We sell consumer electronics online only, mostly to first-time flyers.
We want a foldable camera quadcopter, delivered ready to fly with its battery; crash damage and parcel damage cause most of our returns.

1. Volume: 100,000 a year.
2. Cost: no more than US$35 landed, battery included, for an $89 shelf price.
3. Mass ready to fly: no more than 200 g.
4. It folds by hand, with its propellers fitted, into a case compartment of 140 x 130 x 85 mm. It must stay folded in the parcel and stay open in flight.
5. Full thrust at least 1.6 times its weight, so that a beginner can stop a descent.
6. At least 12 minutes of hovering on one charge. The owner swaps the battery without tools and charges it from an ordinary USB-C phone charger in 2.5 hours or less.
7. A 720p live picture. The pilot aims the camera anywhere from level to straight down in flight.
8. It holds its place indoors, where there is no satellite signal, and notices obstacles in front, behind and on both sides.
9. It survives a 5 g landing on one leg, and tipping over onto its back.
10. The owner can replace a broken propeller blade at home with one common hand tool. We will sell blades as spares.

The maker is a contract manufacturer of small electronics, with moulding, die casting, stamping, machining, painting, plastic welding and circuit board assembly in house, and the usual suppliers of motors, cells, cameras, springs and fasteners.

The designer's answer:

**What the numbers ask for**

I set a budget of 165 g. The pieces add up to about 176 g, so I size for that. Hovering needs 0.176 x 9.81 / 4 = 0.43 N from each rotor. I take 0.8 N as full thrust. A 5 g landing on one leg gives about 8.5 N at its tip.

The case compartment is the hardest limit. It has to hold four arms, their motors and the propellers.

**Propellers that fold**

The rotors are 128 mm across. The axes stand 132 mm apart lengthwise, which leaves 4 mm between tips. With all arms folded, the front motors lie 57 mm behind the body's origin and the rear motors 36 mm ahead of it. Rigid 128 mm propellers turned lengthwise would make the package 57 + 36 + 128 = 221 mm long. Rigid 90 mm ones would still make 183 mm, and their ideal hovering power would be 128/90 = 1.4 times as high.

So each blade swings on its own post, 5.3 mm from the shaft, and spinning throws it straight. One M1.4 screw per blade holds both blade and carrier. The post is 0.15 mm longer than the blade's eye, so a tight screw leaves the blade free, and the owner can change it.

Blades are unfilled nylon, which bends in a strike. The carrier is glass-filled nylon, because it has to keep its posts upright.

**Getting four arms past each other**

The rear arms fold forward and the front arms fold back over them. With vertical hinges, the rear rotor caps would stand 13 mm above the underside of the front arms. Raising the front arms by that much would make their landing legs 42 mm long instead of 29, and easier to break. Instead the rear hinges lean 8° toward the nose, and the rear motors sink about 15 mm as they swing. The front hinges lean 2°. The rear pair folds first.

Folded, the aircraft is about 127 mm long, 117 mm over the tucked rear blades and 75 mm high.

**A hinge that holds without a lock**

A separate latch on each arm would add parts and something to break. Each arm turns on a 3 mm steel sleeve instead, and a wave washer presses its eye onto an acetal disc with about 75 N. Friction holds about 100 N mm. A moulded leaf on the disc adds about 30 N mm where it clicks into the eye at each end of the travel. At the front motor that is 130 / 77.4 = 1.7 N to fold an arm. The motor's reaction at full speed is only 7.3 N mm.

The eye stays seated up to about 320 N mm. Full thrust gives 0.8 x 77.4 = 62 N mm. One long screw through the sleeve ties both shells together on the hinge's own axis.

**Motors and one cell**

Direct-drive 1503 outrunners of 4,300 rpm per volt give 2.2 mN m an ampere. Hovering takes about 3.8 mN m at 6,900 rpm, against a rating of 6. Full speed takes about 7.3, against a peak of 9, so full throttle is for short bursts.

Two cells in series would halve the current, but need a second cell and a balancing charger. The price settles it: one 1,800 mAh cell. It can give 15 x 1.8 = 27 A, and I expect 19 A at most. The four drivers sit on the main board, which saves four separate driver boards.

**Camera, floor and walls**

A stabilised gimbal needs several motors and their electronics, which the price doesn't allow. One micro servo tilts the camera through two equal 26-tooth wheels. The camera's weight asks about 0.04 N x 5 mm = 0.2 mN m. A greased O-ring, which damps shake in the gears' play, adds about 1. The servo is rated at 3.

A second camera in the belly watches the floor to hold position. A turret on the roof carries four infrared lamps, pulsed in turn, and one receiver under a light guide. Pulsing tells the directions apart, so one receiver does the work of four. The lamps look out about 60 mm above the floor, over the front rotor caps at 53 mm.

**Body and battery**

The upper and lower shells, belly cover and arms are moulded ABS, with walls of mostly 1.1 to 1.3 mm, and 2 mm beside the arms' wire channels. At 100,000 a year the tools pay off. Draft runs from the parting lines, and the hinge seats are tapered 9° so that leaning seats still leave a straight mould. Bores on leaning axes are drilled in a jig. The arm covers are symmetrical, so one tool serves both sides.

The aircraft stands on two front legs and two feet under the tail. The pack slides into a tunnel from behind with at least 0.2 mm a side. A rib lets it in one way up, and a thumb latch holds it. The charger and its USB-C port are inside the pack, so it charges on its own.

**Wires**

Three wires run from each motor along the arm, up through the eye and round the sleeve, then in a slack loop to the main board. Folding bends the loop, not the solder joints. Motor and battery leads are soldered. Turret, light, servo and video leads have plugs.

**Assembly and service**

Arms are built first, then set on their sleeves in the lower shell. The main board goes in on four silicone grommets. The upper shell, with its turret, is lowered on and screwed from below. Camera, video board and belly cover follow from underneath, and blades and pack come last. Four screws open the belly.

**Check against the brief**

1. Volume: served by moulded parts and bought motors, cell and cameras, but not shown; moulding, drilling and assembly times must be worked out for 100,000 a year.
2. Cost: not costed. ABS mouldings, one cell, a single tilt axis and drivers on the main board serve it. Parts, labour, freight and duty must be added up against the $35.
3. Mass: about 176 g as drawn, 11 g over my own budget but 24 g under the limit; to be weighed, because the boards' components aren't drawn.
4. Folding: size met, at about 127 x 117 x 75 mm in 140 x 130 x 85. Staying open in flight and folded in the parcel are both to be tested.
5. Thrust: 3.2 / 1.73 = 1.85 times the weight by estimate, in a short burst, but 1.52 after it, which misses the 1.6 asked. It needs motors rated at 7.3 x 1.6 / 1.85 = 6.3 mN m or more; to be tested, also with a low cell.
6. Hovering: 1.8 Ah / 7 A = 15 minutes to empty, or 12.3 with a fifth left in the cell, on an estimated current; to be tested before the cell's size is settled. Swapping without tools: met, by the thumb latch. Charging at 1 A should take a little over two hours; to be tested, because the charger heats a closed pack.
7. Camera: aiming met, with 90° of tilt. The module gives 720p; the live picture over Wi-Fi is to be tested.
8. Holding place and sensing: all four directions are covered; performance to be tested.
9. Landing: to be tested. One leg gives 8.5 x 80 = 680 N mm at the hinge, more than the 320 that keeps the eye seated. The eye then lifts until the washer is flat, 0.2 mm on; the stress this puts in eye, sleeve and screw must be worked out first. On its back, the light guide rests on the hood and not on the receiver. Whether guide, hood and neck survive the fall needs a drop test.
10. Blades: met, one cross-recess screw each, for a small screwdriver. Spares must include new screws, because these carry thread lock.

A weak spot still open: the battery plug is rated at 20 A against 19 A expected, only 5% over an estimate. Plug and socket must be exchanged for a higher-rated pair.

A graver one: full throttle exceeds the motors' continuous rating, and a beginner may hold it until a winding burns out and the aircraft drops on someone. So the flight controller, which has no such limit in the model yet, must time each burst, then hold all four rotors to 8,600 rpm instead of 9,500 until the motors have cooled. That takes 7.3 x (8,600 / 9,500)² = 6 mN m, their rating, and leaves 1.85 x 6 / 7.3 = 1.52 times the weight, under the 1.6 asked. Motors rated at 6.3 mN m can be held to 8,830 rpm instead, which gives 1.6. Tests must show how long a burst they stand and how long a rest they need, and that the burst is long enough to stop a descent.

design.py (build123d, millimetres) builds the pieces and their assembly, and ends with product, the parts list, where each made piece names the folder of its shop programs. Its other words: bodies: what moves as one, the first standing still; joins: how the copies of a body hold; joints: a tree, each at 0 in the pose drawn; stops: copies that meet at the end of a range; couples: gears, screws, belts and cables; followers: pushed along until they touch; cables: drawn only; order: each copy with the way it comes from, and how far; show: about six seconds of the product at work; limbs: a latch, tab or flap that bends as part of its piece; yearly: how many are made in a year; spec: the ratings, loads, sizes and flows of such a product; drives: what moves each axis; tools: tool points with their payload; balances: it walks, flies, swims or balances. Part 1 of 3:

FILE: design.py
"""Folding brushless camera quadcopter. The nose points to -y; +x is the aircraft's left."""
import math
from functools import cache

from build123d import *


# ---- mouldings and screws
WALL, THIN, SKIN = 1.2, 1.1, 1.3  # lower shell; small mouldings; upper shell
DRAFT, RIB_DRAFT = 1, 0.6
GAP, PRESS, WHEEL_PRESS, DRILL_POINT = 0.1, 0.04, 0.09, 118  # at seams; interference of press fits; angle
SMALL, SMALL_HEAD, SMALL_PILOT, SMALL_CLEAR, SMALL_BOSS, SMALL_WELL = 1.4, 2.7, 1.1, 1.6, 3.2, 3.0  # thread-forming 1.4
LARGE, LARGE_HEAD, LARGE_PILOT, LARGE_CLEAR, LARGE_BOSS, LARGE_WELL = 1.7, 3.2, 1.3, 1.9, 3.8, 3.6  # thread-forming 1.7

# ---- axes: motor place (x, y, underside of the pod), heading of the arm, hinge (x, y, seat), its lean and travel
FRONT_MOTOR, FRONT_HEADING, FRONT_PIVOT = (86, -62, 28.6), -31, (21, -20, 27.2)
FRONT_LEAN, FRONT_FOLD = 2, 117.5
REAR_MOTOR, REAR_HEADING, REAR_PIVOT = (89, 70, 17.6), 28, (25, 36, 16.9)
REAR_LEAN, REAR_FOLD = 8, -113
TILT_AXIS, TILT_RANGE = (0, -50, 15.5), 90
ROTOR_ANGLES = {"front left": 58, "front right": 118, "rear left": 116, "rear right": 71}
BLADE_ANGLES, BLADE_SWING = {"rear left": (4, -4)}, 117
CLOCKWISE = ("front left", "rear right")

# ---- upper shell. Rows: y, half width, crown, x of the crease, step at the crease, shoulder, its radius, lean of the section
NOSE_ROWS = [(-60.2, 13.9, 41.3, 11.8, 0.1, 41.2, 0.8, -0.03), (-53.1, 20.3, 42.7, 12.3, 0.5, 41.8, 1.2, -0.03), (-46, 26.7, 43.8, 12.6, 0.9, 42.2, 1.8, -0.03)]
BACK_ROWS = [NOSE_ROWS[-1], (-38, 26.8, 44.8, 12.7, 1.2, 44.8, 4, 0), (-30, 26.8, 45.6, 12.6, 1.2, 46, 5, 0), (-20, 26.7, 46.3, 12.4, 0.9, 46.3, 5, 0),
             (-13, 26, 46.7, 12, 0.5, 46, 5, 0), (-8, 22.8, 47, 11.6, 0.2, 46.3, 4.8, 0), (-2, 19.3, 47.5, 11, -0.05, 46.9, 4.5, 0),
             (10, 19.1, 48.3, 11, -0.05, 47.7, 4.5, 0), (30, 19.1, 48.2, 11, -0.05, 47.6, 4.5, 0.09), (46.3, 19.1, 47.5, 11, -0.05, 46.9, 4.5, 0.17)]
HULL_TOP, HULL_WIDTH_Z, HULL_BASE, HULL_DRAFT, CROWN, CREASE = 47.5, 30, 10, 2, 0.3, 0.8
TAIL_R, TAIL_TOP_R, BROW = 2.5, 1.7, 0.6
NOSE_RIM, BAND_RIM, SLOT_TOP, WAIST_RIM, SKIRT_RIM = 32.8, 31, 38.7, 17.7, 14.2  # heights of the rim, from the nose back
STEP_Y, WAIST_Y, BELLY_END, TUB_FRONT = -44, -3, 13, 21.8  # where it steps
BLOCK = [(19.3, 24.6), (30.4, 30.8, 2.5), (30.7, 41.5, 2.5), (19.3, 51.6)]  # plan of a rear hinge block
BLOCK_TOP, BLOCK_FALL, BLOCK_BLEND = 30.1, 0.9, (2, 26.4, 48.4)  # blend into the flank: size, y from, y to
PANEL_SEAM = [(8, -13), (16.2, -3, 2), (15.1, 7, 8), (15.1, 56)]
SCOOP_LINE = [(15.3, -49), (16.7, -38.3, 2), (21.2, -32.2, 3), (23.6, -30.2)]
SCOOP_HOOK, SHOULDER_SEAM = [(23.6, -30.2), (24.9, -31.6, 1), (24.3, -35.5)], [(15.7, -2.9), (18.2, -2.2)]
SEAM_WIDTH, SEAM_DEPTH = 0.5, 0.3
THUMB_MARK = (18, 27, 2, 10, 0.2)  # y, z, width, height, depth
LIGHT_WINDOW = [(22.8, 34.3), (25.5, 37.1, 1.5), (23.2, 39.8)]
LIGHT_PROUD, LIGHT_THICK = 0.2, 2.9
BUTTON_AT, BUTTON_D, BUTTON_FLANGE, BUTTON_FLANGE_HIGH = (0, 0), 5.6, 7.6, 1
BUTTON_TOP, BUTTON_SEAT, BUTTON_LIFT, BUTTON_TRAVEL, BUTTON_PLAY = 48.2, 45.7, 0.3, 0.25, 0.5
NOSE_PEG, HOOD_SCREW, TAIL_SCREW = (9, -52.3, 35.8), (21, -36.8, 37.2), (21.8, 45.2, 24.2)  # x, y, top of the lower boss

# ---- lower shell and belly cover
HOOD_FLOOR, HOOD_HALF, EAR_TAPER_Y = 25.7, 26.6, -13
BAND_NOTCH = (-42, -35, 27.6, 0.4)  # y from, y to, top, depth
TUNNEL_FLOOR, TUNNEL_HALF, TUNNEL_RIB, TUNNEL_FRONT, TUNNEL_TOP, TUNNEL_RIB_FRONT = 17.6, 15.2, 1.55, -21.2, 34.5, -12
TAIL_Y, RAIL_X = 52.8, 3.2
FRONT_POST, REAR_POST, POST_TOP = (11.3, -23.6), (12, 27), 38  # seats of the main board
LEDGES, LEDGE_RAMP = [(13.2, -2.5, 2), (9.7, 24, 30)], 2.5  # over the pack: x of the inner edge, y from, y to; its lead-in
BRIDGE, MOUTH_RIB = (3.4, 35.6, 37.9), (10, 43.2)  # across the tunnel: width, underside, top; ribs over the pack's mouth: x, y from
WIRE_GUIDE = (43, 2.6, 0.8)  # channel for the rear motors' wires on the tunnel's side: y, width, depth
PLUG_Z, PLUG_SCREW, PLUG_SIZE, SOCKET_LONG = 30.3, (7.4, -23.6), (10.4, 4.4, 4.6), 4.6
CONTACT_X, CONTACT_SIZE, CONTACT_LEAD_IN, SOCKET_FLOAT = 2.5, (0.6, 2.4, 4), 0.5, 0.35  # blades of the plug: thickness, height, length
CABLE_HOLE = (-14.5, -35.3, 3.8, 8.4)  # x, y, width, length
BRACKET_PEG, PEG_D = (0, -35), 2.4
REAR_FOOT, FOOT_TOP, FOOT_TIP = (8, 47.5), 6.4, 4.4
BELLY_FRONT, BELLY_HALF, BELLY_BASE, BELLY_CHAMFER, BELLY_DRAFT, BELLY_DIP = -41.6, 19.5, 8.3, 2.8, 1.2, (-26, 23.3)
BELLY_RIB, BELLY_BUMP = (2.4, 0.9), (13.6, -11.5, 5.5, 5.6)  # width, height; x, y, diameter, tip
BELLY_SCREWS, VIDEO_SCREW, VIDEO_Z = [(13, -17.4), (13, 8)], (13, -11.5), 13
DOWN_CAMERA, DOWN_CAMERA_SIZE, DOWN_LENS = (0, 2), 6.5, 4
VENT_PITCH, VENT_COUNT, VENT_SIZE, VENT_AT = 2.8, 5, (12, 1.3), (0, -11.5)

# ---- arms, from the motor's axis and the underside of the pod
ARM_HALF, ARM_HIGH, RIDGE, POD_D, POD_HIGH, DECK = 4.8, 11, 0.8, 18.2, 10.2, 7.2
ARM_SCREWS, COVER_BOSS, COVER_PLAY, COVER_FLOOR = (-13.5, -27.5, -41.5), 2.5, 0.15, 1.8
TAB_FROM, TAB_TO, TAB_HIGH = -39.5, -20.5, 4.3
REAR_UNDERSIDE = [(-47.5, 0), (-51.5, 3.9), (-57.5, 3.9), (-64.5, 0.9)]
REAR_NECK, REAR_NECK_TOP = -53.5, 9.9
FRONT_ROOT = [(15, 0), (19, 1.3), (19.8, 2.4), (22, 4)]  # top of the root about the hinge: radius, rise
REAR_ROOT = [(10.6, 0), (14, 4)]
FRONT_EYE, REAR_EYE, EYE_D = 10.5, 6.7, 11  # top of the eye above the hinge's seat
FRONT_COVER_END, REAR_COVER_END = -68, -63.5
LEG_TOP, LEG_TIP, STUB_TOP, STUB_LONG = (2.4, 9, 8.2), (3, 6, 5.6), (3, 6.6, 6.2), 6  # x of the middle, length, width
LEG_EDGE = 0.9  # the crisp inboard corners
CHANNEL, ARM_ROOF, WIRE_SLOT = 5.6, 1.5, 2.8

# ---- hinge. Heights are along its axis, from the seat; sizes in braces are those of the front (True) and the rear hinge.
# The arm turns on a steel sleeve that a screw clamps between both shells. A spring washer presses its eye onto an acetal disc with about 75 N:
# it stays seated up to 320 N mm (full thrust gives 62), and its friction holds about 100 mN m, to which the detent adds 30.
TAPER = 9  # of seats on a leaning axis, so that they leave a straight mould
SLEEVE_D, SLEEVE_BORE, SLEEVE_PLAY, SLEEVE_CHAMFER, SLEEVE_LONG, PIVOT_SCREW = 3, 1.9, 0.05, 0.2, {True: 13.5, False: 9.5}, {True: 18, False: 14}
SHIM, WASHER, WASHER_FITTED = (3, 6, 0.2), (3.2, 6, 0.4), 0.6  # bore, outside, thickness: DIN 988; DIN 137 A, 0.8 high when free
HINGE_BOSS, BOSS_WEBS, PILOT_END = 5.4, {True: (-100, -31, 40), False: (-60, 28)}, {True: 17.2, False: 11.7}
DISC_D, DISC_FLAT, DISC_FLANGE, DISC_HUB, SEAT_HIGH, DISC_PEG, DISC_PEG_D = 10.6, 3.1, 1.4, 5.6, 0.3, (1.2, 6.4), 1.7
DISC_HEADING = {True: 225, False: 180}  # of the left discs
WIRE_GROOVE, GROOVE_SWEEP = (3.1, 4.15), {True: 150, False: 180}  # round the sleeve in the top of the eye: radii; degrees from the arm's heading
TRACK_R, TRACK_TOP, CLICK_RAKE = 5.3, 4.5, 12  # the cone on the back of the eye, on which the detent's nose slides along a line
LEAF_X, LEAF_Y, LEAF_THICK, LEAF_Z, LEAF_BEND = 6.1, (-2.6, 6.2, 9.2), (1, 1.6), (0, 4.3), 5.5  # y of its tip, its root and the post's end
CLICK_ANGLE, CLICK_DEEP, CLICK_TIP, CLICK_FLANK = -30, 0.5, 0.8, 45
CLICK_PRELOAD = 0.06  # the nose is drawn so far into its notch; out of it the leaf presses with about 4 N, at 1.2% strain

# ---- motor 1503, from its mounting face
BELL_D, BELL_FOOT, BELL_TOP, BELL_PLATE, BELL_RECESS, BELL_WALL = 18, 3.3, 9.7, (7.9, 9.4), 15.4, 0.5
BASE_D, BASE_HIGH, TUBE_D, TUBE_TOP, MOUNT_R, MOUNT_THREAD = 13.6, 2, 5, 7.7, 4.5, 1.6
STATOR_D, STACK, COILS, SLOTS, POLES = 14.8, (3.7, 6.7), (2.8, 7.6), 9, 12
SHAFT_D, SHAFT_ENDS, BEARING_D, BEARING_WIDE = 1.5, (-1, 12.5), 4, 2  # bearing 681XZZ

# ---- rotor. Rows: radius, leading edge, trailing edge, pitch angle, thickness, thickness of the trailing edge, rise
PIVOT_R, POST_D, BLADE_EYE_D, BLADE_EYE_HIGH, BLADE_Z, BLADE_PLAY, END_PLAY = 5.3, 3.1, 5, 1.7, 11.5, 0.15, 0.05
CARRIER_SIZE, CAP_D, CAP_TOP, PIVOT_THREAD, PIVOT_HEAD = (15.2, 4.8, 0.9), 5.3, 17, 1.4, 4
BLADE_ROWS = [(6, 1.8, -1.8, 0, 1.5, 1.1, 0), (8.5, 2.2, -2.2, 5, 1.5, 1, 0.25), (12, 3.8, -3.9, 19, 1.45, 0.6, 1.4), (17, 5.2, -6, 23, 1.35, 0.35, 2.1),
              (24, 6, -7.4, 21, 1.3, 0.35, 2.3), (33, 6.1, -7.7, 16.5, 1.2, 0.35, 2.3), (43, 5.5, -6.8, 13, 1.1, 0.35, 2.3),
              (54, 4.2, -4.9, 10.5, 0.95, 0.35, 2.3), (61, 3, -3.2, 9.5, 0.9, 0.35, 2.3), (64, 1.4, -2.6, 9, 0.9, 0.35, 2.3)]
POST_HIGH = BLADE_Z + BLADE_EYE_HIGH / 2 + BLADE_PLAY - END_PLAY
CAMBER = 0.01  # of a NACA four-digit section

# ---- camera, cheeks and bracket, from the tilt axis
CAMERA_ROWS = [(0, 24, 16.2, 2.2), (-6, 23.7, 15.9, 2.6), (-9, 22.4, 14.8, 3)]  # y, width, height, lower corners
CAMERA_FACETS = (1.4, 2.4, 2.4)  # across the upper corners of each row
FACE_SIZE, FACE_THICK, FACE_SUNK, LENS_X, LENS_D, MODULE_SIZE = (19.6, 11.8), 1.2, 0.3, -4.8, 4.6, 8.5
FACE_WINDOW, FACE_RING = 7, (5, 6.4)
MODULE_Y, CAMERA_SCREW_X = (-6.4, -2.9), 4.5
FLEX_SLOT, FLEX_Z = 6.8, -1.6  # way of the module's 6 mm flex tail, under the servo
TRUNNION_D, TRUNNION_END, JOURNAL_PIN, JOURNAL_END, JOURNAL_PLAY, KEYWAY = 5, 15.4, 3.5, 18.4, 0.1, 2
DAMPER_CORD, DAMPER_SEAT = 1, (5.26, 1.3)  # O-ring 3.5 x 1 on the idle journal, squeezed 12% and fitted with PFPE grease: it drags with about 1 mN m
CHEEK_D, CHEEK_X, CHEEK_STEP, CHEEK_CAP = 17, (12.6, 18.3), (14, 19.4), (10.5, 20.8)
CHEEK_ARM, CHEEK_SLOT = (8.2, -4.6, 9.9), (14.2, 17, 2.6, 6)  # y of its end, underside, top; x from, x to, z from, z to
CHEEK_TAIL = (15.6, 17.9, 24.4)  # x from, x to, y of its end
CHEEK_SEAT, CHEEK_SCREWS = 16.7, [(21.7, -1.3), (21.7, 7.1)]  # x under the heads; y and z
MODULE, TEETH, WHEEL_X, MESH_ANGLE, BACKLASH = 0.5, 26, (13, 15.3), 12, 0.08
SERVO_SIZE, SERVO_TOP, SERVO_SHAFT, SERVO_FLAT, SERVO_LEAD_X, SERVO_RESTS = (16, 13.5, 6.2), 11.2, 3, 2.4, 4, (0.4, 8)
BRACKET_HALF, BRACKET_FOOT = 12.4, -5.9

# ---- turret, from its seat under the receiver
TURRET_AT = (0, -20, 44.9)
NECK = [(-9.7, -14, 9.6), (9.7, -14, 9.6), (9.7, 11.4, 3), (-9.7, 11.4, 3)]
NECK_HIGH, NECK_DRAFT, HEAD_FOOT, HEAD_SEAM, HEAD_TOP = 8.4, 3, 9, 17.1, 22.7
HEAD_HALF, HOOD_SIDE, HEAD_FRONT, HEAD_BACK = 11.6, 10.6, -11.6, 13.2
HEAD_FACE, FACE_Z, FACE_FRONT, FACE_BAR = (20.2, 11.6, 2.6), 16.7, -13, (9, 1.1, 13.1)  # width, height, corner; bar: width, height, z
SIDE_POD, SIDE_WINDOW = (13.3, -2.6, 6.6, 11.8), (0.4, 4.8, 12.9)  # x, y from, y to, foot; y from, y to, sill
HEAD_SLOTS, HEAD_SLOT_DEEP = [(-10, -4), (7.8, 11)], 1.6
APERTURE, DOME_D, DOME_TOP, COLLAR_D = 2.6, 4.4, 25.8, 5
DOME_STEM, RECEIVER_SIZE, RECEIVER_WELL = 3.6, (4, 5, 4), (8.2, 5.8)  # IRM-H6 receiver, in a well that keeps the lamps' light from it
LAMP_SIZE, LAMP_FLANGE, LAMP_PITCH, LAMP_BEND, LAMP_LEAD = (2.9, 4.5), (3.2, 0.6), 2.54, 2, 0.5  # T-1 lamp; its leads are bent 2 behind it
NECK_SCREWS, HEAD_SCREWS, TURRET_CABLE, SENSOR_Z = [(0, -9.5), (0, 9)], [(5.2, -6.4), (-5.2, 7.4)], (0, 3, 7, 4.4), 11.3

# ---- battery pack, from the middle of its front lower edge
PACK_AT, PACK_SIZE, PACK_WALL, PACK_SEAM = (0, -21, TUNNEL_FLOOR + THIN), (30, 73, 15.6), 1, 11.6
CELL_SIZE, CELL_Y, TERRACE = (27, 53, 12), 9.3, (4, 6)
LATCH_X, LATCH_ROOT, LATCH_BARB, LATCH_END = -2.2, 57, 70.4, 80  # beside the charging plug
LATCH_HALF, LATCH_THICK, BARB_HIGH, LATCH_PRESS = 3.5, 1.7, 1.1, 7.2  # the thumb bends it by degrees, with 3 to 4 N
LATCH_TIP = 1.1  # it thins from the barb to its end, which gives the thumb its stroke
GRIP_THICK, GRIP_LIP = 1.8, (1.4, 0.9)  # the tab under the latch; length and height of the lip beneath it
PACK_KEY = (6, 1.2, 1)  # rib on the lid that lets the pack in one way round only: x, width, height
USB_X, USB_SIZE, CHARGER_Y = 8.1, (8.94, 3.26), (62.8, 71.8)  # USB-C shell
PACK_PAD, PAD_CORNER = (14, 36, 2.4), 1  # the lid squeezes it by a third

# ---- boards
MAIN_BOARD, MAIN_Z, MAIN_THICK, GROMMET = (15.3, -39.5, 42.6), 38.8, 1, (4.6, 3, 3)  # half width, y from, y to; outside, neck, height
SHOULDER, SHOULDER_HEAD, SHOULDER_THREAD = (2, 2.6), 4, 3  # the main board's screws squeeze its grommets to their shoulders' length
VIDEO_BOARD, SENSOR_BOARD, BOARD_THICK = (16, -20.4, 11), (9, -9.6, 11), 0.8
VIDEO_NOTCH = (10.2, -16.4)  # in the front edge, where the plugs are
LIGHT_BOARD = [(12.4, -57.2), (19.8, -49), (19.8, -46.5)]
SWITCH_SIZE, PLUNGER, BAROMETER_AT = (4, 4, 1.3), (2, 4.3), (-10.4, 14.6)  # plunger: diameter, top
BAROMETER_PAD, BAROMETER_SQUEEZE = (7, 7, 3), 0.8  # a pedestal of the upper shell presses it onto the board
CHARGER_Z, CHARGER_SCREWS = PACK_SEAM - USB_SIZE[1] / 2 - BOARD_THICK, [(-11, 67), (-0.5, 66.2)]
CELL_VOLTS, VIDEO_VOLTS, MOTOR_AMPS = 3.7, 4, 4.5
PHASE_X, PHASE_Y, PHASE_PITCH = 8.9, {True: -18.6, False: 31.6}, 3.8  # solder holes of the front and the rear motors
BATTERY_LEADS, LIGHT_LEADS, CHARGER_LEADS = [(2.5, -31.4), (-2.5, -31.4)], [(6.2, -48), (7.8, -48)], [(x, 64) for x in (-9.2, -10.8, -12.4)]
TURRET_LEADS, TURRET_SOCKET = [(x, 4.7) for x in (-1.6, 0, 1.6)], (0, TURRET_AT[1] + TURRET_CABLE[1])
TURRET_LOOP = [(0, -5.5, 1.6), (6.6, -5.5, 2), (6.6, 6, 3), (-6.6, 6, 4), (-6.6, -3, 4.8), (0, -3, 5.2)]
MAIN_SOCKETS, VIDEO_SOCKETS, SOCKET_AXIS, SOCKET_HIGH = {"link": -8, "light": 10}, {"link": -3, "servo": 5}, 1.5, 4.2  # JST SH
FLEX_SOCKETS, FLEX_AXIS = {"front": (0, VIDEO_NOTCH[1] + 0.6), "down": (-7.4, DOWN_CAMERA[1] - 2)}, 1  # mouths of the 0.5 mm FPC sockets, underneath
ANTENNA_AT, WIFI_AT, WIFI_TERMINAL = (13.6, 16.6), (0, 0.4), (5, 5.4, 2.2)
WIFI_ANTENNA, WIFI_ANTENNA_AT = (20, 5, 0.3), (0, -39.5)  # length, width, thickness; on the floor of the hood
EMITTER_OUT, LAMP_HOLE = {"front": 6.6, "back": 8.6, "side": 8.2}, 0.85  # from the turret's middle to a lamp's flange; holes for its leads
WIRE_D, BEND = {"phase": 0.7, "battery": 1.8, "single": 0.6, "antenna": 0.8, "flex": 0.15, "strip": 0.3}, 3.2  # bend radius in diameters


# ------------------------------------------------------------------ sketches and features that the pieces share
def tan(degrees):
    return math.tan(math.radians(degrees))


def polar(radius, degrees):
    return radius * math.cos(math.radians(degrees)), radius * math.sin(math.radians(degrees))


def rect(x0, x1, y0, y1, r=0):
    return [(x0, y0, r), (x1, y0, r), (x1, y1, r), (x0, y1, r)]


def centred(x, y, width, length, r=0):
    return rect(x - width / 2, x + width / 2, y - length / 2, y + length / 2, r)


def whole(half):
    """The corners of a symmetric outline from those of its +x half."""
    return [*half, *((-c[0], *c[1:]) for c in reversed(half))]


def both(*solids):
    """Features on the +x side, and their mirror images."""
    return [*solids, *(s.mirror(Plane.YZ) for s in solids)]


def sketch(corners, z=0, inset=0):
    """A face through corners (x, y, radius) at height z, drawn in by inset all round."""
    points = [Vector(c[0], c[1], z) for c in corners]
    radii = [c[2] if len(c) > 2 else 0 for c in corners]
    if sum(a.X * b.Y - b.X * a.Y for a, b in zip(points, points[1:] + points[:1])) < 0:
        points, radii = points[::-1], radii[::-1]
    edges, ends = [], []
    for k, (point, radius) in enumerate(zip(points, radii)):
        come, go = (point - points[k - 1]).normalized(), (points[(k + 1) % len(points)] - point).normalized()
        turn = math.atan2(come.cross(go).Z, come.dot(go))
        inward = Vector(-come.Y - go.Y, come.X + go.X).normalized()
        point += inward * (inset / math.cos(turn / 2))
        if radius:
            radius = max(radius - math.copysign(1, turn) * inset, 0.4)
            leg, sag = radius * abs(math.tan(turn / 2)), radius * (1 / math.cos(turn / 2) - 1)
            ends.append((point - come * leg, point + go * leg))
            edges.append(Edge.make_three_point_arc(ends[-1][0], point + inward * math.copysign(sag, turn), ends[-1][1]))
        else:
            ends.append((point, point))
    edges += [Edge.make_line(a[1], b[0]) for a, b in zip(ends, ends[1:] + ends[:1])]
    return Face(Wire(edges))


def pad(corners, z0, z1, taper=DRAFT, inset=0, on=Plane.XY):
    """An extrusion that has its outline at z0 and narrows toward z1."""
    way = math.copysign(1, z1 - z0)
    with BuildPart() as block:
        extrude(sketch(corners, z0, inset), abs(z1 - z0), dir=(0, 0, way))
        if taper:
            draft([f for f in block.faces() if abs(f.normal_at().Z) < 0.5], Plane((0, 0, z0), z_dir=(0, 0, way)), taper)
    return block.part.solid().moved(on.location)


def pin(x, y, d, z0, z1, taper=RIB_DRAFT, on=Plane.XY):
    """A round boss or core pin that has its diameter at z0 and narrows toward z1."""
    foot, high = Plane((x, y, z0), x_dir=(0.6, 0.8, 0), z_dir=(0, 0, z1 - z0)), abs(z1 - z0)
    return (Solid.make_cone(d / 2, d / 2 - high * tan(taper), high, foot) if taper else Solid.make_cylinder(d / 2, high, foot)).moved(on.location)


def drilled(d, z0, z1, on=Plane.XY):
    """A blind hole from z0 up to z1, and the drill's point beyond."""
    return turned([(0, z0), (d / 2, z0), (d / 2, z1), (0, z1 + d / 2 / tan(DRILL_POINT / 2))], on)


def across(profile, half=40, on=Plane.YZ):
    """A side profile, run straight through the piece."""
    return pad(profile, -half, half, 0, on=on)


def turned(profile, on=Plane.XY):
    """A profile of (radius, height), revolved about the plane's normal."""
    return Solid.revolve(Plane.XZ * sketch(profile), 360, Axis.Z).moved(on.location)


def smooth(rows, count):
    """Rows at even steps, on curves that pass through the given ones and never overshoot them."""
    rates = [[(v - u) / (b[0] - a[0]) for u, v in zip(a, b)] for a, b in zip(rows, rows[1:])]
    slopes = [rates[0], *([2 * p * q / (p + q) if p * q > 0 else 0 for p, q in zip(a, b)] for a, b in zip(rates, rates[1:])), rates[-1]]
    out = []
    for i in range(count):
        s = rows[0][0] + (rows[-1][0] - rows[0][0]) * i / (count - 1)
        k = max(j for j in range(len(rows) - 1) if rows[j][0] <= s)
        h = rows[k + 1][0] - rows[k][0]
        t = (s - rows[k][0]) / h
        out.append([(1 + 2 * t) * (1 - t) ** 2 * a + t * (1 - t) ** 2 * h * p + t * t * (3 - 2 * t) * b + t * t * (t - 1) * h * q
                    for a, b, p, q in zip(rows[k], rows[k + 1], slopes[k], slopes[k + 1])])
    return out


def arm_sizes(front):
    if front:
        return FRONT_MOTOR, FRONT_HEADING, FRONT_PIVOT, FRONT_LEAN, FRONT_FOLD, FRONT_EYE
    return REAR_MOTOR, REAR_HEADING, REAR_PIVOT, REAR_LEAN, REAR_FOLD, REAR_EYE


def arm_place(front, side=1):
    (x, y, z), heading = arm_sizes(front)[:2]
    return Location((side * x, y, z), (0, 0, heading if side > 0 else 180 - heading))


def hinge_plane(front, side=1):
    """The seat of an arm's hinge; its normal is the hinge's axis."""
    (x, y, z), lean = arm_sizes(front)[2:4]
    return Plane((side * x, y, z), x_dir=(1, 0, 0), z_dir=(0, -tan(lean), 1))


def disc_place(front, side=1):
    return hinge_plane(front, side).location * Rot(0, 0, DISC_HEADING[front] if side > 0 else 180 - DISC_HEADING[front])


# ------------------------------------------------------------------ fuselage
def hull_section(y, half, crown, crease, step, shoulder, radius, lean):
    side = lambda z: half + (HULL_WIDTH_Z - z) * tan(HULL_DRAFT)
    corner = Vector(side(shoulder), shoulder)
    foot = Vector(min(crease, corner.X - radius - CREASE - 0.4), crown - CROWN)
    ridge = foot + Vector(CREASE, step)
    swell = (corner.X - radius - ridge.X) / 2
    handle = ridge + Vector(swell, swell * min(step / CREASE, 0))
    start = corner + (handle - corner).normalized() * radius
    flank, base = Vector(side(shoulder - radius), shoulder - radius), Vector(side(HULL_BASE), HULL_BASE)
    at = lambda p, way: Vector(way * p.X, y + lean * (HULL_TOP - p.Y), p.Y)
    curves = [(foot, ridge), (ridge, handle, start), (start, corner, flank), (flank, base)]
    chain = [[at(foot, -1), at(Vector(0, crown + CROWN), 1), at(foot, 1)], *([at(p, 1) for p in c] for c in curves), [at(base, 1), at(base, -1)],
             *([at(p, -1) for p in c[::-1]] for c in curves[::-1])]
    return Wire([Edge.make_bezier(*c) if len(c) > 2 else Edge.make_line(*c) for c in chain])


@cache
def hull(depth=0):
    """The fuselage's outer body, or the body that lies so deep under its surface."""
    rows = NOSE_ROWS[:-1] + smooth(BACK_ROWS, 36)
    headings = [math.pi / 2, *(math.atan2(b[1] - a[1], b[0] - a[0]) for a, b in zip(rows, rows[1:])), 0]
    sunk = []
    for (y, half, crown, crease, step, shoulder, radius, lean), a, b in zip(rows, headings, headings[1:]):
        mitre = depth / math.cos((a - b) / 2)
        sunk.append((y + mitre * math.sin((a + b) / 2), half - mitre * math.cos((a + b) / 2), crown - depth, crease + depth * max(step, 0) / 2, step,
                     shoulder - depth, max(radius - depth, 0.5), lean))
    y, half, crown, crease, step, shoulder, radius, lean = sunk[-1]
    tail = []
    for angle in (0, 20, 40, 60, 80):
        along, inward = polar(1, 90 - angle)[0], 1 - polar(1, angle)[0]
        side, top = (TAIL_R - depth) * inward, (TAIL_TOP_R - depth) * inward
        tail.append((y + (TAIL_R - depth) * along, half - side, crown - top, crease, step, shoulder - top, radius - top, lean))
    runs = [[hull_section(*row) for row in run] for run in (sunk[:3], sunk[2:], tail)]
    faces = [f for run in runs for f in Solid.make_loft(run).faces() if len(f.edges()) == 4]
    return Solid(Shell([*faces, Face(runs[0][0]), Face(runs[-1][-1])])).fix()


def rear_height(y, above):
    """The height at y of the plane that lies so far above the rear hinges' seats."""
    return REAR_PIVOT[2] + above / math.cos(math.radians(REAR_LEAN)) + (y - REAR_PIVOT[1]) * tan(REAR_LEAN)


REAR_SEAM = REAR_EYE + 2 * GAP


def arm_face(front, x, side):
    """The y at x of an open arm's front face (side -1) or rear face (side 1)."""
    (mx, my, _), heading = arm_sizes(front)[:2]
    return my + (x - mx) * tan(heading) + side * ARM_HALF / math.cos(math.radians(heading))


def upper_rim():
    """All that lies under the upper shell's rim: its steps, the slots of the front arms and the battery's mouth."""
    steps = [(-80, NOSE_RIM), (STEP_Y - 0.2, NOSE_RIM), (STEP_Y - GAP, BAND_RIM), (WAIST_Y - 2, BAND_RIM), (WAIST_Y - 1.7, WAIST_RIM),
             (BELLY_END + GAP, WAIST_RIM),
             (BELLY_END + 0.2, SKIRT_RIM), (TUB_FRONT - 0.3, SKIRT_RIM), (TUB_FRONT - GAP, rear_height(TUB_FRONT, REAR_SEAM)), (80, rear_height(80, REAR_SEAM))]
    slot = [(TUNNEL_HALF, arm_face(True, TUNNEL_HALF, -1)), (60, arm_face(True, 60, -1)), (60, WAIST_Y), (TUNNEL_HALF, WAIST_Y)]
    below = FRONT_MOTOR[2] * tan(DRAFT)
    return [across([(-80, -20), *steps, (80, -20)], 60), *both(pad(slot, 0, SLOT_TOP, inset=-below)),
            pad(rect(-TUNNEL_HALF - 0.5, TUNNEL_HALF + 0.5, 40, 80), 0, TUNNEL_TOP, RIB_DRAFT),
            pad(centred(PACK_KEY[0], 60, PACK_KEY[1] + 0.9, 40), TUNNEL_TOP - 1, TUNNEL_TOP + PACK_KEY[2], 3)]


def hinge_block(depth=0):
    """The cap over a rear hinge, or the room so deep inside it."""
    (x0, y0), (x3, y3) = BLOCK[0], BLOCK[-1]
    plan = [(x0 - 3, y0 - 3 * (BLOCK[1][1] - y0) / (BLOCK[1][0] - x0)), *BLOCK[1:3], (x3 - 1, y3 + 0.9), (x3 - 3, y3 - 1)]
    if depth:
        plan = [(14, y0), (x0, y0), *BLOCK[1:3], (x3 + 1, y3 - 0.9), (14, y3 - 0.9)]
    with BuildPart() as block:
        add(pad(plan, 20, 34, 1.5, depth - 0.1))
        split(bisect_by=Plane((x0, 0, BLOCK_TOP - depth), z_dir=(BLOCK_FALL, 0, BLOCK[2][0] - x0)), keep=Keep.BOTTOM)
        if not depth:
            fillet([e for e in block.faces().sort_by(Axis.Z)[-1].edges() if e.center().X > x0 + 1], 0.7)
    return block.part


def block_blend():
    size, y0, y1 = BLOCK_BLEND
    x, z = BACK_ROWS[-1][1], BLOCK_TOP
    section = [(x - 0.5, z - 0.7), (x + size + 0.6, z - 0.7), (x + size + 0.6, z - 0.4), (x + 0.3, z + 0.3, size * 1.2), (x - 0.3, z + size + 0.6), (x - 0.5, z + size + 0.6)]
    return across(section, 60, Plane.XZ) & pad([(x - 1, y0 - 2), (x + 4, y0 + 2), (x + 4, y1 - 2), (x - 1, y1 + 1)], z - 1, z + 4, 3)


def light_window(inset=0):
    return pad(whole(LIGHT_WINDOW), -NOSE_ROWS[0][0] + 12, -STEP_Y + 0.4, 0, inset, Plane.XZ)


def turret_plane():
    return Plane(TURRET_AT)


@cache
def upper_moulding():
    seat = TURRET_AT[2]
    with BuildPart() as shell:
        add([hull(), *both(hinge_block(), block_blend())])
        add([hull(SKIN), *both(hinge_block(WALL))], mode=Mode.SUBTRACT)
        # seam round the top panel, and the scoop lines on the hood
        panel = pad(whole(PANEL_SEAM), seat, 50, 0).cut(pad(whole(PANEL_SEAM), seat - 1, 51, 0, SEAM_WIDTH))
        scoop = pad([*SCOOP_LINE, *((c[0] + SEAM_WIDTH, c[1] - SEAM_WIDTH / 2, *c[2:]) for c in SCOOP_LINE[::-1])], 41, 50, 0)
        hook = pad([*SCOOP_HOOK, *((c[0] - SEAM_WIDTH, c[1] - SEAM_WIDTH / 2, *c[2:]) for c in SCOOP_HOOK[::-1])], 41, 50, 0)
        branch = pad([*SHOULDER_SEAM, *((x, y + SEAM_WIDTH) for x, y in SHOULDER_SEAM[::-1])], 43, 50, 0)
        add([groove.cut(hull(SEAM_DEPTH)) for groove in (panel.fuse(*both(branch)), *both(scoop.fuse(hook)))], mode=Mode.SUBTRACT)
        nose, _, crown = NOSE_ROWS[0][:3]
        add([light_window(), across([(nose - 1, crown - BROW - 1), (nose + BROW + 1, crown + 1), (nose - 1, crown + 1)])], mode=Mode.SUBTRACT)
        y, z, wide, high, deep = THUMB_MARK
        flank = Plane((BACK_ROWS[-1][1], 0, HULL_WIDTH_Z), x_dir=(0, 1, 0), z_dir=(1, 0, tan(HULL_DRAFT)))
        add(both(pad(centred(y, z - HULL_WIDTH_Z, wide, high, 0.9), -deep, deep, -60, 0.3, flank)), mode=Mode.SUBTRACT)
        # bosses and seats that hang from the roof, and the ribs that lead the pack in
        x, y = MOUTH_RIB
        rest = MAIN_Z + MAIN_THICK + BAROMETER_PAD[2] - BAROMETER_SQUEEZE
        hanging = [pad(NECK, 5, -WALL, inset=-SKIN - 0.2, on=turret_plane()), pin(*BUTTON_AT, BUTTON_FLANGE + 1.4, 50, BUTTON_SEAT + BUTTON_LIFT),
                   pin(*BAROMETER_AT, BAROMETER_PAD[0] - 0.2, 50, rest).cut(pin(*BAROMETER_AT, BAROMETER_PAD[0] - 2.4, rest - 1, 51)),
                   *both(pin(*NOSE_PEG[:2], LARGE_BOSS + 0.7, 46, NOSE_PEG[2] + BOARD_THICK), pin(*HOOD_SCREW[:2], LARGE_BOSS + 0.2, 48, HOOD_SCREW[2]),
                         pad(rect(x - 0.65, x + 0.65, y, TAIL_Y), 48, TUNNEL_TOP - 1, RIB_DRAFT))]
        add([feature & hull(SKIN / 2) for feature in hanging])
        x, y, z = TAIL_SCREW
        hanging = [pin(x, y, LARGE_BOSS, BLOCK_TOP, z + 1), pad(rect(x - 0.8, x + 5, y - 0.8, y + 5), BLOCK_TOP, z + 1.6)]
        add(both(*(feature & hinge_block(WALL / 2) for feature in hanging)))
        add(upper_rim(), mode=Mode.SUBTRACT)
        add(both(hinge_boss(True, 48) & hull(SKIN / 2), hinge_boss(False, BLOCK_TOP) & hinge_block(WALL / 2)))
        add(both(pin(x, y, LARGE_BOSS - 0.2, z + 1.5, z)))
        add(both(*(pin(x, y, d, z - 1, z + deep, 0.3)
                   for (x, y, z), d, deep in ((NOSE_PEG, LARGE_CLEAR, 5.2), (HOOD_SCREW, LARGE_PILOT, 6), (TAIL_SCREW, LARGE_PILOT, 4.6)))), mode=Mode.SUBTRACT)
        # keyed seat of the turret, its screw and cable holes; the button's hole
        add([pad(NECK, 0, 6, -2, -GAP, turret_plane()), pad(centred(*TURRET_CABLE, 1), -3, 1, 0, on=turret_plane()),
             *(pin(x, y, SMALL_CLEAR, -3, 1, 0, turret_plane()) for x, y in NECK_SCREWS), pin(*BUTTON_AT, BUTTON_D + BUTTON_PLAY, 44, 50, 0),
             pin(*BUTTON_AT, BUTTON_D + BUTTON_PLAY + 1.4, BUTTON_SEAT, BUTTON_SEAT + 1, 45)], mode=Mode.SUBTRACT)
    return shell.part


def make_upper_shell():
    with BuildPart() as shell:
        add(upper_moulding())
        # pilot holes of the pivot screws, drilled on their leaning axes
        add([drilled(LARGE_PILOT, sleeve_top(front) - GAP, PILOT_END[front], hinge_plane(front, side)) for front in (True, False) for side in (1, -1)],
            mode=Mode.SUBTRACT)
    return shell.part


def sleeve_top(front):
    return SLEEVE_LONG[front] - WALL


def hinge_boss(front, roof):
    """It bears on the spring washer and seats the sleeve's end. Its webs stand on the outer side, clear of the motor's wires."""
    hinge, face = hinge_plane(front), arm_sizes(front)[5] + SHIM[2] + WASHER_FITTED
    x, y, z = hinge.from_local_coords((0, 0, face))
    with BuildPart() as boss:
        add(pin(x, y, HINGE_BOSS, z - 1, roof, -RIB_DRAFT))
        split(bisect_by=hinge.offset(face))
        add([pad(rect(2, 10, -0.6, 0.6), roof, z + 0.9, RIB_DRAFT).moved(Location((x, y, 0), angle)) for angle in BOSS_WEBS[front]])
        add(pin(0, 0, SLEEVE_D - PRESS, sleeve_top(front), face - 1, -TAPER, hinge), mode=Mode.SUBTRACT)
    return boss.part


def nose_plan(inset):
    """The nose's outline at the light bar, drawn in by inset."""
    (y0, x0, *_), (y1, x1, *_) = NOSE_ROWS[0], NOSE_ROWS[-1]
    lean, fall = NOSE_ROWS[0][7] * (HULL_TOP - LIGHT_WINDOW[1][1]), (LIGHT_WINDOW[1][1] - HULL_WIDTH_Z) * tan(HULL_DRAFT)
    slant = math.atan2(y1 - y0, x1 - x0)
    x, y = x0 - fall - inset * math.tan(slant / 2), y0 + lean + inset
    return (x, y), (x + (STEP_Y + 4 - y) / math.tan(slant), STEP_Y + 4)


def make_light_bar():
    middle = LIGHT_WINDOW[1][1]
    front, back = nose_plan(-LIGHT_PROUD), nose_plan(LIGHT_THICK - LIGHT_PROUD)
    lens = [(*front[0], 1), front[1], back[1], back[0]]
    lens = [*lens[:2], *lens[2:], *((-c[0], *c[1:]) for c in lens[::-1])]
    with BuildPart() as bar:
        add([pad(lens, middle, middle + way * 3.2, 3) for way in (1, -1)])
        add(light_window(GAP), mode=Mode.INTERSECT)
        # flange behind the lower lip of the window
        flange = [*nose_plan(SKIN + 0.05), *nose_plan(LIGHT_THICK - LIGHT_PROUD - 0.2)[::-1]]
        add(pad([*flange, *((-x, y) for x, y in flange[::-1])], LIGHT_WINDOW[0][1] + 0.4, NOSE_RIM + GAP) & pad(rect(-21, 21, -70, STEP_Y), 0, 50, 0))
    return bar.part


def make_power_button():
    """A cap that is pressed onto the switch's plunger."""
    top, shoulder, bore = BUTTON_TOP - BUTTON_SEAT, MAIN_Z + MAIN_THICK + PLUNGER[1] - BUTTON_SEAT, (PLUNGER[0] - PRESS) / 2
    with BuildPart() as button:
        with BuildSketch(Plane.XZ):
            add(sketch([(0, top - 1.2), (0.6, top - 1.2), (0.65, shoulder), (bore, shoulder), (bore, shoulder - 1.7), (bore + 0.3, shoulder - 2),
                        (bore + 1.1, shoulder - 2), (bore + 1.15, -BUTTON_FLANGE_HIGH), (BUTTON_FLANGE / 2, -BUTTON_FLANGE_HIGH), (BUTTON_FLANGE / 2, 0),
                        (BUTTON_D / 2, 0), (BUTTON_D / 2 - 0.05, top, 0.4), (0, top)]))
        revolve(axis=Axis.Z)
    return button.part


def tray_plan():
    return whole([(HOOD_HALF, STEP_Y, 0.6), (HOOD_HALF, EAR_TAPER_Y, 5), (BELLY_HALF, WAIST_Y - 0.5), (TUNNEL_HALF, WAIST_Y - 0.5)])


def tub_plan():
    return whole([(BLOCK[0][0], TUB_FRONT), *BLOCK[:3], (BLOCK[3][0] - 1.3, TAIL_Y, 2)])


def front_fan():
    """The room of a front arm over the hood's floor."""
    return [(TUNNEL_HALF, arm_face(True, TUNNEL_HALF, -1) - GAP), (60, arm_face(True, 60, -1) - GAP), (60, 0), (TUNNEL_HALF, 0)]


def rear_fan():
    """The room of a rear arm in its block: its two faces are the arm's stops."""
    x, y, _ = REAR_PIVOT
    heading = REAR_HEADING + REAR_FOLD
    dx, dy = polar(ARM_HALF - 0.2, heading - 90)
    return [(x + dx, y + dy), (x + dx + polar(30, heading)[0], y + dy + polar(30, heading)[1]), (50, y - 30), (50, arm_face(False, 50, 1)),
            (x + dx, arm_face(False, x + dx, 1))]


def rear_room():
    return pad(rear_fan(), REAR_MOTOR[2], 30, -DRAFT).fuse(pad(rear_fan(), REAR_MOTOR[2], 10, 0))


def ledge_ramp(y0, y1, rise=0):
    """All that lies under a ledge and its lead-in, or under a line so far above them."""
    top, run = TUNNEL_TOP + rise, LEDGE_RAMP + 1
    return across([(y0 - 1, 0), (y0 - 1, top), (y1 - 0.4 * rise, top), (y1 - 0.4 * rise + run, top + run), (y1 - 0.4 * rise + run, 0)])


def ledges():
    """They hang from the tunnel's sides and hold the pack down."""
    top = TUNNEL_TOP + LEDGE_RAMP + 0.8
    return both(*((pad(rect(x, TUNNEL_HALF + TUNNEL_RIB - 0.35, y0, y1 + LEDGE_RAMP), TUNNEL_TOP - 1, top, RIB_DRAFT) & ledge_ramp(y0, y1, WALL)).cut(
        ledge_ramp(y0, y1) & pad(rect(0, TUNNEL_HALF + 0.2, y0 - 2, y1 + 5), 0, 50, 0)) for x, y0, y1 in LEDGES))


def floor_windows():
    """The steel that forms the undersides of the ledges and the bridge, through the floor and inside the tunnel's sides."""
    wide, under, _ = BRIDGE
    windows = [pad(rect(x - 0.3, TUNNEL_HALF + 0.2, y0 - 0.3, y1 + LEDGE_RAMP + 0.2), TUNNEL_TOP + LEDGE_RAMP + 0.5, 5, -0.55) & ledge_ramp(y0, y1)
               for x, y0, y1 in LEDGES]
    return [*both(*windows), pad(centred(0, REAR_POST[1], 2 * LEDGES[1][0] - 0.2, wide + 0.4), under, 5, -0.55)]


def light_board_peg():
    """It carries the light board, and goes through it into a tube of the upper shell."""
    x, y, z = NOSE_PEG
    return turned([(0, NOSE_RIM + 0.5), (SMALL_BOSS / 2, NOSE_RIM + 0.5), (SMALL_BOSS / 2 - 0.05, z), (LARGE / 2, z), (LARGE / 2 - 0.03, z + 3),
                   (LARGE / 2 - 0.3, z + 3.5), (0, z + 3.5)], Plane((x, y, 0)))


def below_rear(above):
    return across([(-80, -20), (-80, rear_height(-80, above)), (80, rear_height(80, above)), (80, -20)], 60)

def make_lower_shell():
    floor, tunnel, seat = HOOD_FLOOR + WALL, TUNNEL_FLOOR + THIN, -SEAT_HIGH
    rib = TUNNEL_HALF + TUNNEL_RIB
    with BuildPart() as tub:  # the tail, with the lower halves of the hinge blocks
        add(pad(tub_plan(), 24, 11, 1.5).fuse(pad(tub_plan(), 24, 28, 0)) & below_rear(REAR_SEAM - GAP))
        add([below_rear(seat - WALL), pad(tub_plan(), 24, 11, 1.5, WALL).fuse(pad(tub_plan(), 24, 29, 0, WALL)).cut(below_rear(seat))], mode=Mode.SUBTRACT)
        x, y, z = TAIL_SCREW
        # screw wells, the battery's rails and the tunnel's sides
        standing = both(pin(x, y, LARGE_WELL + 2.1, 14, z),
                        pad(centred(RAIL_X, (TUB_FRONT + TAIL_Y) / 2 - 2, WALL, TAIL_Y - TUB_FRONT - 5), 12, tunnel + 1, RIB_DRAFT),
                        pad(rect(TUNNEL_HALF - 0.05, rib, TUB_FRONT + 0.6, TAIL_Y - 5), 13, TUNNEL_TOP + WALL, 0.55),
                        *(pad(centred(rib, WIRE_GUIDE[0] + way * (WIRE_GUIDE[1] + WALL) / 2, 2 * WIRE_GUIDE[2], WALL + GAP), 13, TUNNEL_TOP + WALL, 0.55)
                          for way in (1, -1)))
        add([feature.cut(below_rear(seat - 0.5)) for feature in standing])
        add([fan.cut(below_rear(seat)) for fan in both(rear_room())], mode=Mode.SUBTRACT)
        foot = [sketch(centred(*REAR_FOOT, size, size, size / 3), z) for size, z in ((FOOT_TIP, 0), (FOOT_TOP, tunnel))]
        add([leg & below_rear(seat - 0.5) for leg in both(Solid.make_loft([f.outer_wire() for f in foot], True))])
        add(both(pad(centred(*REAR_FOOT, FOOT_TIP, FOOT_TIP, FOOT_TIP / 3), WALL, 22, -3, THIN)), mode=Mode.SUBTRACT)
    with BuildPart() as shell:
        # tray under the hood, open to the rear for the front arms
        add(pad(tray_plan(), BAND_RIM - GAP, HOOD_FLOOR, 2))
        add([pad(tray_plan(), BAND_RIM, floor, 2, WALL), *both(pad(front_fan(), floor, 40, -DRAFT)), pad(rect(-rib, rib, TUNNEL_FRONT, 0), floor, 40, 0)],
            mode=Mode.SUBTRACT)
        y0, y1, top, deep = BAND_NOTCH
        add(both(pad(rect(HOOD_HALF - deep, 30, y0, y1), top, 20, -2)), mode=Mode.SUBTRACT)
        # plate that closes the nose and backs the light bar
        corner, far = nose_plan(LIGHT_THICK - LIGHT_PROUD - GAP)
        edge = HOOD_HALF - SKIN - 0.5
        add([pad(whole([corner, (edge - 0.6, corner[1] + (edge - 0.6 - corner[0]) * (far[1] - corner[1]) / (far[0] - corner[0])), (edge - 0.6, STEP_Y + 1)]),
                 NOSE_RIM, NOSE_RIM + WALL, 0),
             across([(STEP_Y, BAND_RIM - GAP), (STEP_Y - 0.1, NOSE_RIM + WALL), (STEP_Y + WALL - 0.1, NOSE_RIM + WALL),
                     (STEP_Y + WALL, BAND_RIM - GAP)], edge)])
        # battery tunnel
        add([pad(rect(-rib, rib, TUNNEL_FRONT + 0.5, WAIST_Y - 0.6), floor - 0.2, TUNNEL_FLOOR, RIB_DRAFT),
             pad(rect(-rib, rib, WAIST_Y - 1, TUB_FRONT + 0.9), TUNNEL_FLOOR, tunnel, 0), tub.part,
             *both(pad(rect(TUNNEL_HALF, rib, WAIST_Y - 1.5, TUB_FRONT + 1), tunnel, TUNNEL_TOP + WALL, 0.55),
                   pad(rect(TUNNEL_HALF, rib - 0.2, TUNNEL_RIB_FRONT, WAIST_Y), floor - 0.5, TUNNEL_TOP + WALL, RIB_DRAFT))])
        add(pad(rect(-TUNNEL_HALF, TUNNEL_HALF, TUNNEL_FRONT, 60), tunnel, 45, -RIB_DRAFT), mode=Mode.SUBTRACT)
        # ledges over the pack, and the bridge from side to side that carries the main board's rear seats
        wide, under, top = BRIDGE
        add([*ledges(), pad(centred(0, REAR_POST[1], 2 * rib - 0.9, wide), under, top, RIB_DRAFT), *both(pin(*REAR_POST, LARGE_BOSS + 0.4, under, POST_TOP))])
        add(floor_windows(), mode=Mode.SUBTRACT)
        # bosses and hinge seats
        add([*both(pin(*FRONT_POST, LARGE_BOSS + 0.6, floor - 0.5, POST_TOP), pin(*PLUG_SCREW, SMALL_BOSS + 0.1, floor - 0.5, PLUG_Z + PLUG_SIZE[2] / 2 - 1),
                   pad(rect(PLUG_SIZE[0] / 2 + 0.2, FRONT_POST[0] + 1, TUNNEL_FRONT - 1.3, TUNNEL_FRONT - GAP), floor - 0.5, PLUG_Z + 1, RIB_DRAFT),
                   pad(rect(PLUG_SCREW[0], FRONT_POST[0], FRONT_POST[1] - 0.8, TUNNEL_FRONT - 0.5), floor - 0.5, PLUG_Z + 1, RIB_DRAFT),
                   light_board_peg(), pin(*HOOD_SCREW[:2], LARGE_WELL + 2.3, floor - 0.5, HOOD_SCREW[2]),
                   *(pin(x, y, LARGE_BOSS + 0.1, TUNNEL_FLOOR + 0.5, VIDEO_Z + BOARD_THICK) for x, y in (*BELLY_SCREWS, VIDEO_SCREW)),
                   *(pin(0, 0, d, -0.8, z, TAPER, hinge_plane(front)) for front in (True, False)
                     for d, z in ((DISC_D + 0.2, 0), (DISC_HUB + 2 * WALL + 0.2, -2 * WALL)))),
             pin(*BRACKET_PEG, PEG_D, HOOD_FLOOR + 0.5, HOOD_FLOOR - 1, 3)])
        holes = [pad(centred(*CABLE_HOLE, 1.5), HOOD_FLOOR - 1, floor + 1, 0)]
        for x, y, z in (HOOD_SCREW, TAIL_SCREW):
            holes += both(pin(x, y, LARGE_WELL, z - WALL, z - 13, -RIB_DRAFT), pin(x, y, LARGE_CLEAR, z - 2, z + 1, 0))
        holes += both(pin(*FRONT_POST, SMALL_PILOT, POST_TOP, POST_TOP - 4.5, 0.3), pin(*FRONT_POST, LARGE_PILOT, HOOD_FLOOR, HOOD_FLOOR + 5),
                      pin(*REAR_POST, SMALL_PILOT, TUNNEL_TOP - 1, POST_TOP + 1, 0),
                      pin(*PLUG_SCREW, SMALL_PILOT, PLUG_Z + 2, floor + 0.3, 0.3),
                      *(pin(x, y, LARGE_PILOT, VIDEO_Z, tunnel + GAP) for x, y in (*BELLY_SCREWS, VIDEO_SCREW)))
        for front in (True, False):
            for side in (1, -1):
                holes.append(pin(0, 0, DISC_HUB + 2 * tan(TAPER), 1, -WALL, TAPER, hinge_plane(front, side)))
                for at, d in (((0, 0, -1.5 * WALL), LARGE_CLEAR + GAP), ((DISC_PEG[0], side * DISC_PEG[1], 0), DISC_PEG_D + GAP / 2)):
                    x, y, z = (disc_place(front, side) * Pos(at)).position
                    holes.append(pin(x, y, d, z - 2.5, z + 2, 0))
        add(holes, mode=Mode.SUBTRACT)
    return shell.part


def belly_body(depth=0):
    """The belly cover's outside, or the room so deep inside it."""
    front = BELLY_FRONT - 5 * bool(depth)
    with BuildPart() as body:
        add(pad([(-BELLY_HALF, front), (BELLY_HALF, front), (BELLY_HALF, BELLY_END, 2), (-BELLY_HALF, BELLY_END, 2)], HOOD_FLOOR + bool(depth),
                BELLY_BASE + depth, BELLY_DRAFT, depth))
        side, base = BELLY_HALF - 0.3 - BELLY_CHAMFER - 0.4 * depth, BELLY_BASE + depth
        add(across(whole([(side - 1, base - 1), (side + 6, base + 6), (side + 6, 30)]), 60, Plane.XZ), mode=Mode.INTERSECT)
    return body.part


def belly_rim():
    """All that lies above the belly cover's rim."""
    y, z = BELLY_DIP
    return across([(-70, HOOD_FLOOR - 0.05), (y, HOOD_FLOOR - 0.05), (y + 0.5, z), (WAIST_Y - 0.5, z), (WAIST_Y - 0.2, TUNNEL_FLOOR), (40, TUNNEL_FLOOR),
                   (40, 50), (-70, 50)])


def make_belly_cover():
    floor = BELLY_BASE + THIN
    with BuildPart() as cover:
        add(belly_body())
        wide, high = BELLY_RIB
        x, y, d, tip = BELLY_BUMP
        rib = pad(rect(BELLY_HALF - 1, BELLY_HALF + high, BELLY_FRONT + 0.5, BELLY_FRONT + wide + 0.5, 0.6), HOOD_FLOOR, BELLY_BASE + BELLY_CHAMFER + 0.4)
        add(both(rib, turned([(0, tip), (d / 2 - 0.2, tip, 1.5), (d / 2, floor), (0, floor)], Plane((x, y, 0)))))
        add([belly_body(THIN), belly_rim(), *both(pin(x, y, d - 2 * THIN, floor + 1, tip + THIN, 3))], mode=Mode.SUBTRACT)
        # screw wells, the servo's rests and the downward camera's pocket
        servo_y, servo_z = (a + b for a, b in zip(TILT_AXIS[1:], SERVO_AT))
        add([*both(*(pin(x, y, LARGE_WELL + 2.1, floor - 0.5, VIDEO_Z) for x, y in BELLY_SCREWS)),
             *(pad(centred(x, servo_y + 3.6, WALL, 8), floor - 0.5, servo_z - SERVO_SIZE[2] / 2 - 0.05, RIB_DRAFT) for x in SERVO_RESTS),
             pad(centred(*DOWN_CAMERA, DOWN_CAMERA_SIZE + 2.6, DOWN_CAMERA_SIZE + 2.6, 1), floor - 0.5, floor + 2)])
        add([pad(centred(*DOWN_CAMERA, DOWN_CAMERA_SIZE + 0.2, DOWN_CAMERA_SIZE + 0.2), floor, floor + 3, -DRAFT),
             pin(*DOWN_CAMERA, DOWN_LENS + 0.3, floor + 0.1, BELLY_BASE - 1, -30),
             *both(*(hole for x, y in BELLY_SCREWS
                     for hole in (pin(x, y, LARGE_WELL, VIDEO_Z - WALL, 5, -RIB_DRAFT), pin(x, y, LARGE_CLEAR, floor, VIDEO_Z + 1, 0))))], mode=Mode.SUBTRACT)
        with BuildSketch(Plane((*VENT_AT, BELLY_BASE - 1))):  # vents under the video board
            with GridLocations(0, VENT_PITCH, 1, VENT_COUNT):
                SlotOverall(*VENT_SIZE)
        extrude(amount=3, mode=Mode.SUBTRACT)
    return cover.part


# ------------------------------------------------------------------ arms
def arm_hinge(front):
    """The hinge's seat, seen from the arm."""
    return Plane(arm_place(front).inverse() * hinge_plane(front).location)


def underside(front, rise=0):
    """All that lies under an arm, or under a line so far above its underside."""
    line = [(40, 0), *([] if front else REAR_UNDERSIDE)]
    return pad([(40, -50), *line, (-110, line[-1][1]), (-110, -50)], -40, 40, 0, -rise, Plane.XZ)


def tab_notch(inset=0):
    return across([(TAB_FROM + inset - 0.2, -2), (TAB_TO - inset + 0.2, -2), (TAB_TO - inset, TAB_HIGH - inset, 1), (TAB_FROM + inset, TAB_HIGH - inset, 1)],
                  30, Plane.XZ)


def eye_relief(front):
    """The room under the eye for the hinge disc's flange."""
    return pin(0, 0, EYE_D + 1.2, DISC_FLANGE, -4, -30, arm_hinge(front))


def eye_centre(front):
    return tuple(arm_hinge(front).from_local_coords((0, 0, TRACK_TOP)))[:2]


def channel_plan(front):
    """The wires' channel. It narrows to a slot where the arm is bent most: at the root, and through the rear arm's neck."""
    px, py = eye_centre(front)
    root = [(px + 9, 0, CHANNEL), (px, py, WIRE_SLOT)] if front else [(REAR_NECK + 8, 0, CHANNEL), (REAR_NECK + 2, 0, WIRE_SLOT), (px, 0, WIRE_SLOT)]
    spine = [(-5, 0, CHANNEL), *root]
    return [*((x, y + wide / 2) for x, y, wide in spine), *((x, y - wide / 2) for x, y, wide in spine[::-1])]


def click_wedge(angle, play=0):
    """The detent's nose, which points at the hinge's axis and is raked like the cone that it slides on."""
    foot, spread = LEAF_Z[0] - 1, 3.5 / tan(CLICK_FLANK)
    apex = TRACK_R - CLICK_DEEP - CLICK_TIP * (1 / math.cos(math.radians(CLICK_FLANK)) - 1) - (TRACK_TOP - foot) * tan(CLICK_RAKE)
    section = sketch([(apex, 0, CLICK_TIP), (apex + 3.5, -spread), (apex + 3.5, spread)], foot, -play)
    return Solid.extrude(section, Vector(tan(CLICK_RAKE), 0, 1) * (TRACK_TOP - foot)).rotate(Axis.Z, angle)


def click_track(front):
    """The room round the back of the eye: it leaves a cone about the hinge's axis, with a notch at each of the arm's stops."""
    _, heading, _, _, fold, _ = arm_sizes(front)
    with BuildPart() as room:
        add(pad(rect(-EYE_D, 0, -EYE_D, EYE_D), TRACK_TOP, 0, -CLICK_RAKE).rotate(Axis.Z, heading))
        add(pin(0, 0, 2 * TRACK_R, TRACK_TOP, -1, CLICK_RAKE), mode=Mode.SUBTRACT)
        add([click_wedge(DISC_HEADING[front] + CLICK_ANGLE - turn) & pin(0, 0, EYE_D + 1, 0, TRACK_TOP + 1, 0) for turn in (0, fold)])
    return room.part.moved(arm_hinge(front).location)


def groove_plane(front):
    """The floor of the wires' groove, level in the arm."""
    return Plane(arm_hinge(front).from_local_coords((0, 0, arm_sizes(front)[5] - 1)) - Vector(0, 0, 4 if front else 1.2), x_dir=(1, 0, 0), z_dir=(0, 0, 1))


def wire_groove(front):
    """From a window over the arm's channel round the sleeve, to the side of the eye that stays inside the fuselage."""
    (inner, outer), floor, start = WIRE_GROOVE, groove_plane(front), -35
    section = Plane.XZ * sketch([(inner + GAP / 2, 0), (outer, 0), (outer + GAP, 8), (inner - GAP / 2, 8)])
    arc = Solid.revolve(section, GROOVE_SWEEP[front] - start + 15, Axis.Z).rotate(Axis.Z, start)
    ends = pad([polar(r, a) for r, a in ((1, 70), (9, start + 12), (12, 60), (12, 130), (9, GROOVE_SWEEP[front] + 5))], 0, 8, -DRAFT)
    return (arc & ends).moved(floor.location)


def over_root(front):
    """What is cut from the top of an arm where it enters the fuselage."""
    root, eye_top = FRONT_ROOT if front else REAR_ROOT, arm_sizes(front)[5]
    over = [turned([(0, eye_top), *((r, eye_top + z) for r, z in root), (root[-1][0], 20), (0, 20)], arm_hinge(front))]
    if not front:
        over.append(across([(-90, REAR_NECK_TOP), (REAR_NECK - 1.5, REAR_NECK_TOP), (REAR_NECK + 1.5, ARM_HIGH + 2), (-90, ARM_HIGH + 2)], 20, Plane.XZ))
    return over


def arm_channel(front):
    hub = pin(*tuple(groove_plane(front).origin)[:2], 2 * WIRE_GROOVE[0] + 0.6, ARM_HIGH, -2)
    return pad(channel_plan(front), -1, ARM_HIGH - ARM_ROOF, RIB_DRAFT).cut(pin(0, 0, POD_D + 4.4, ARM_HIGH + 1, DECK - THIN, 16), hub,
                                                                           *(cut.moved(Pos(WALL / 2, 0, -WALL)) for cut in over_root(front)))
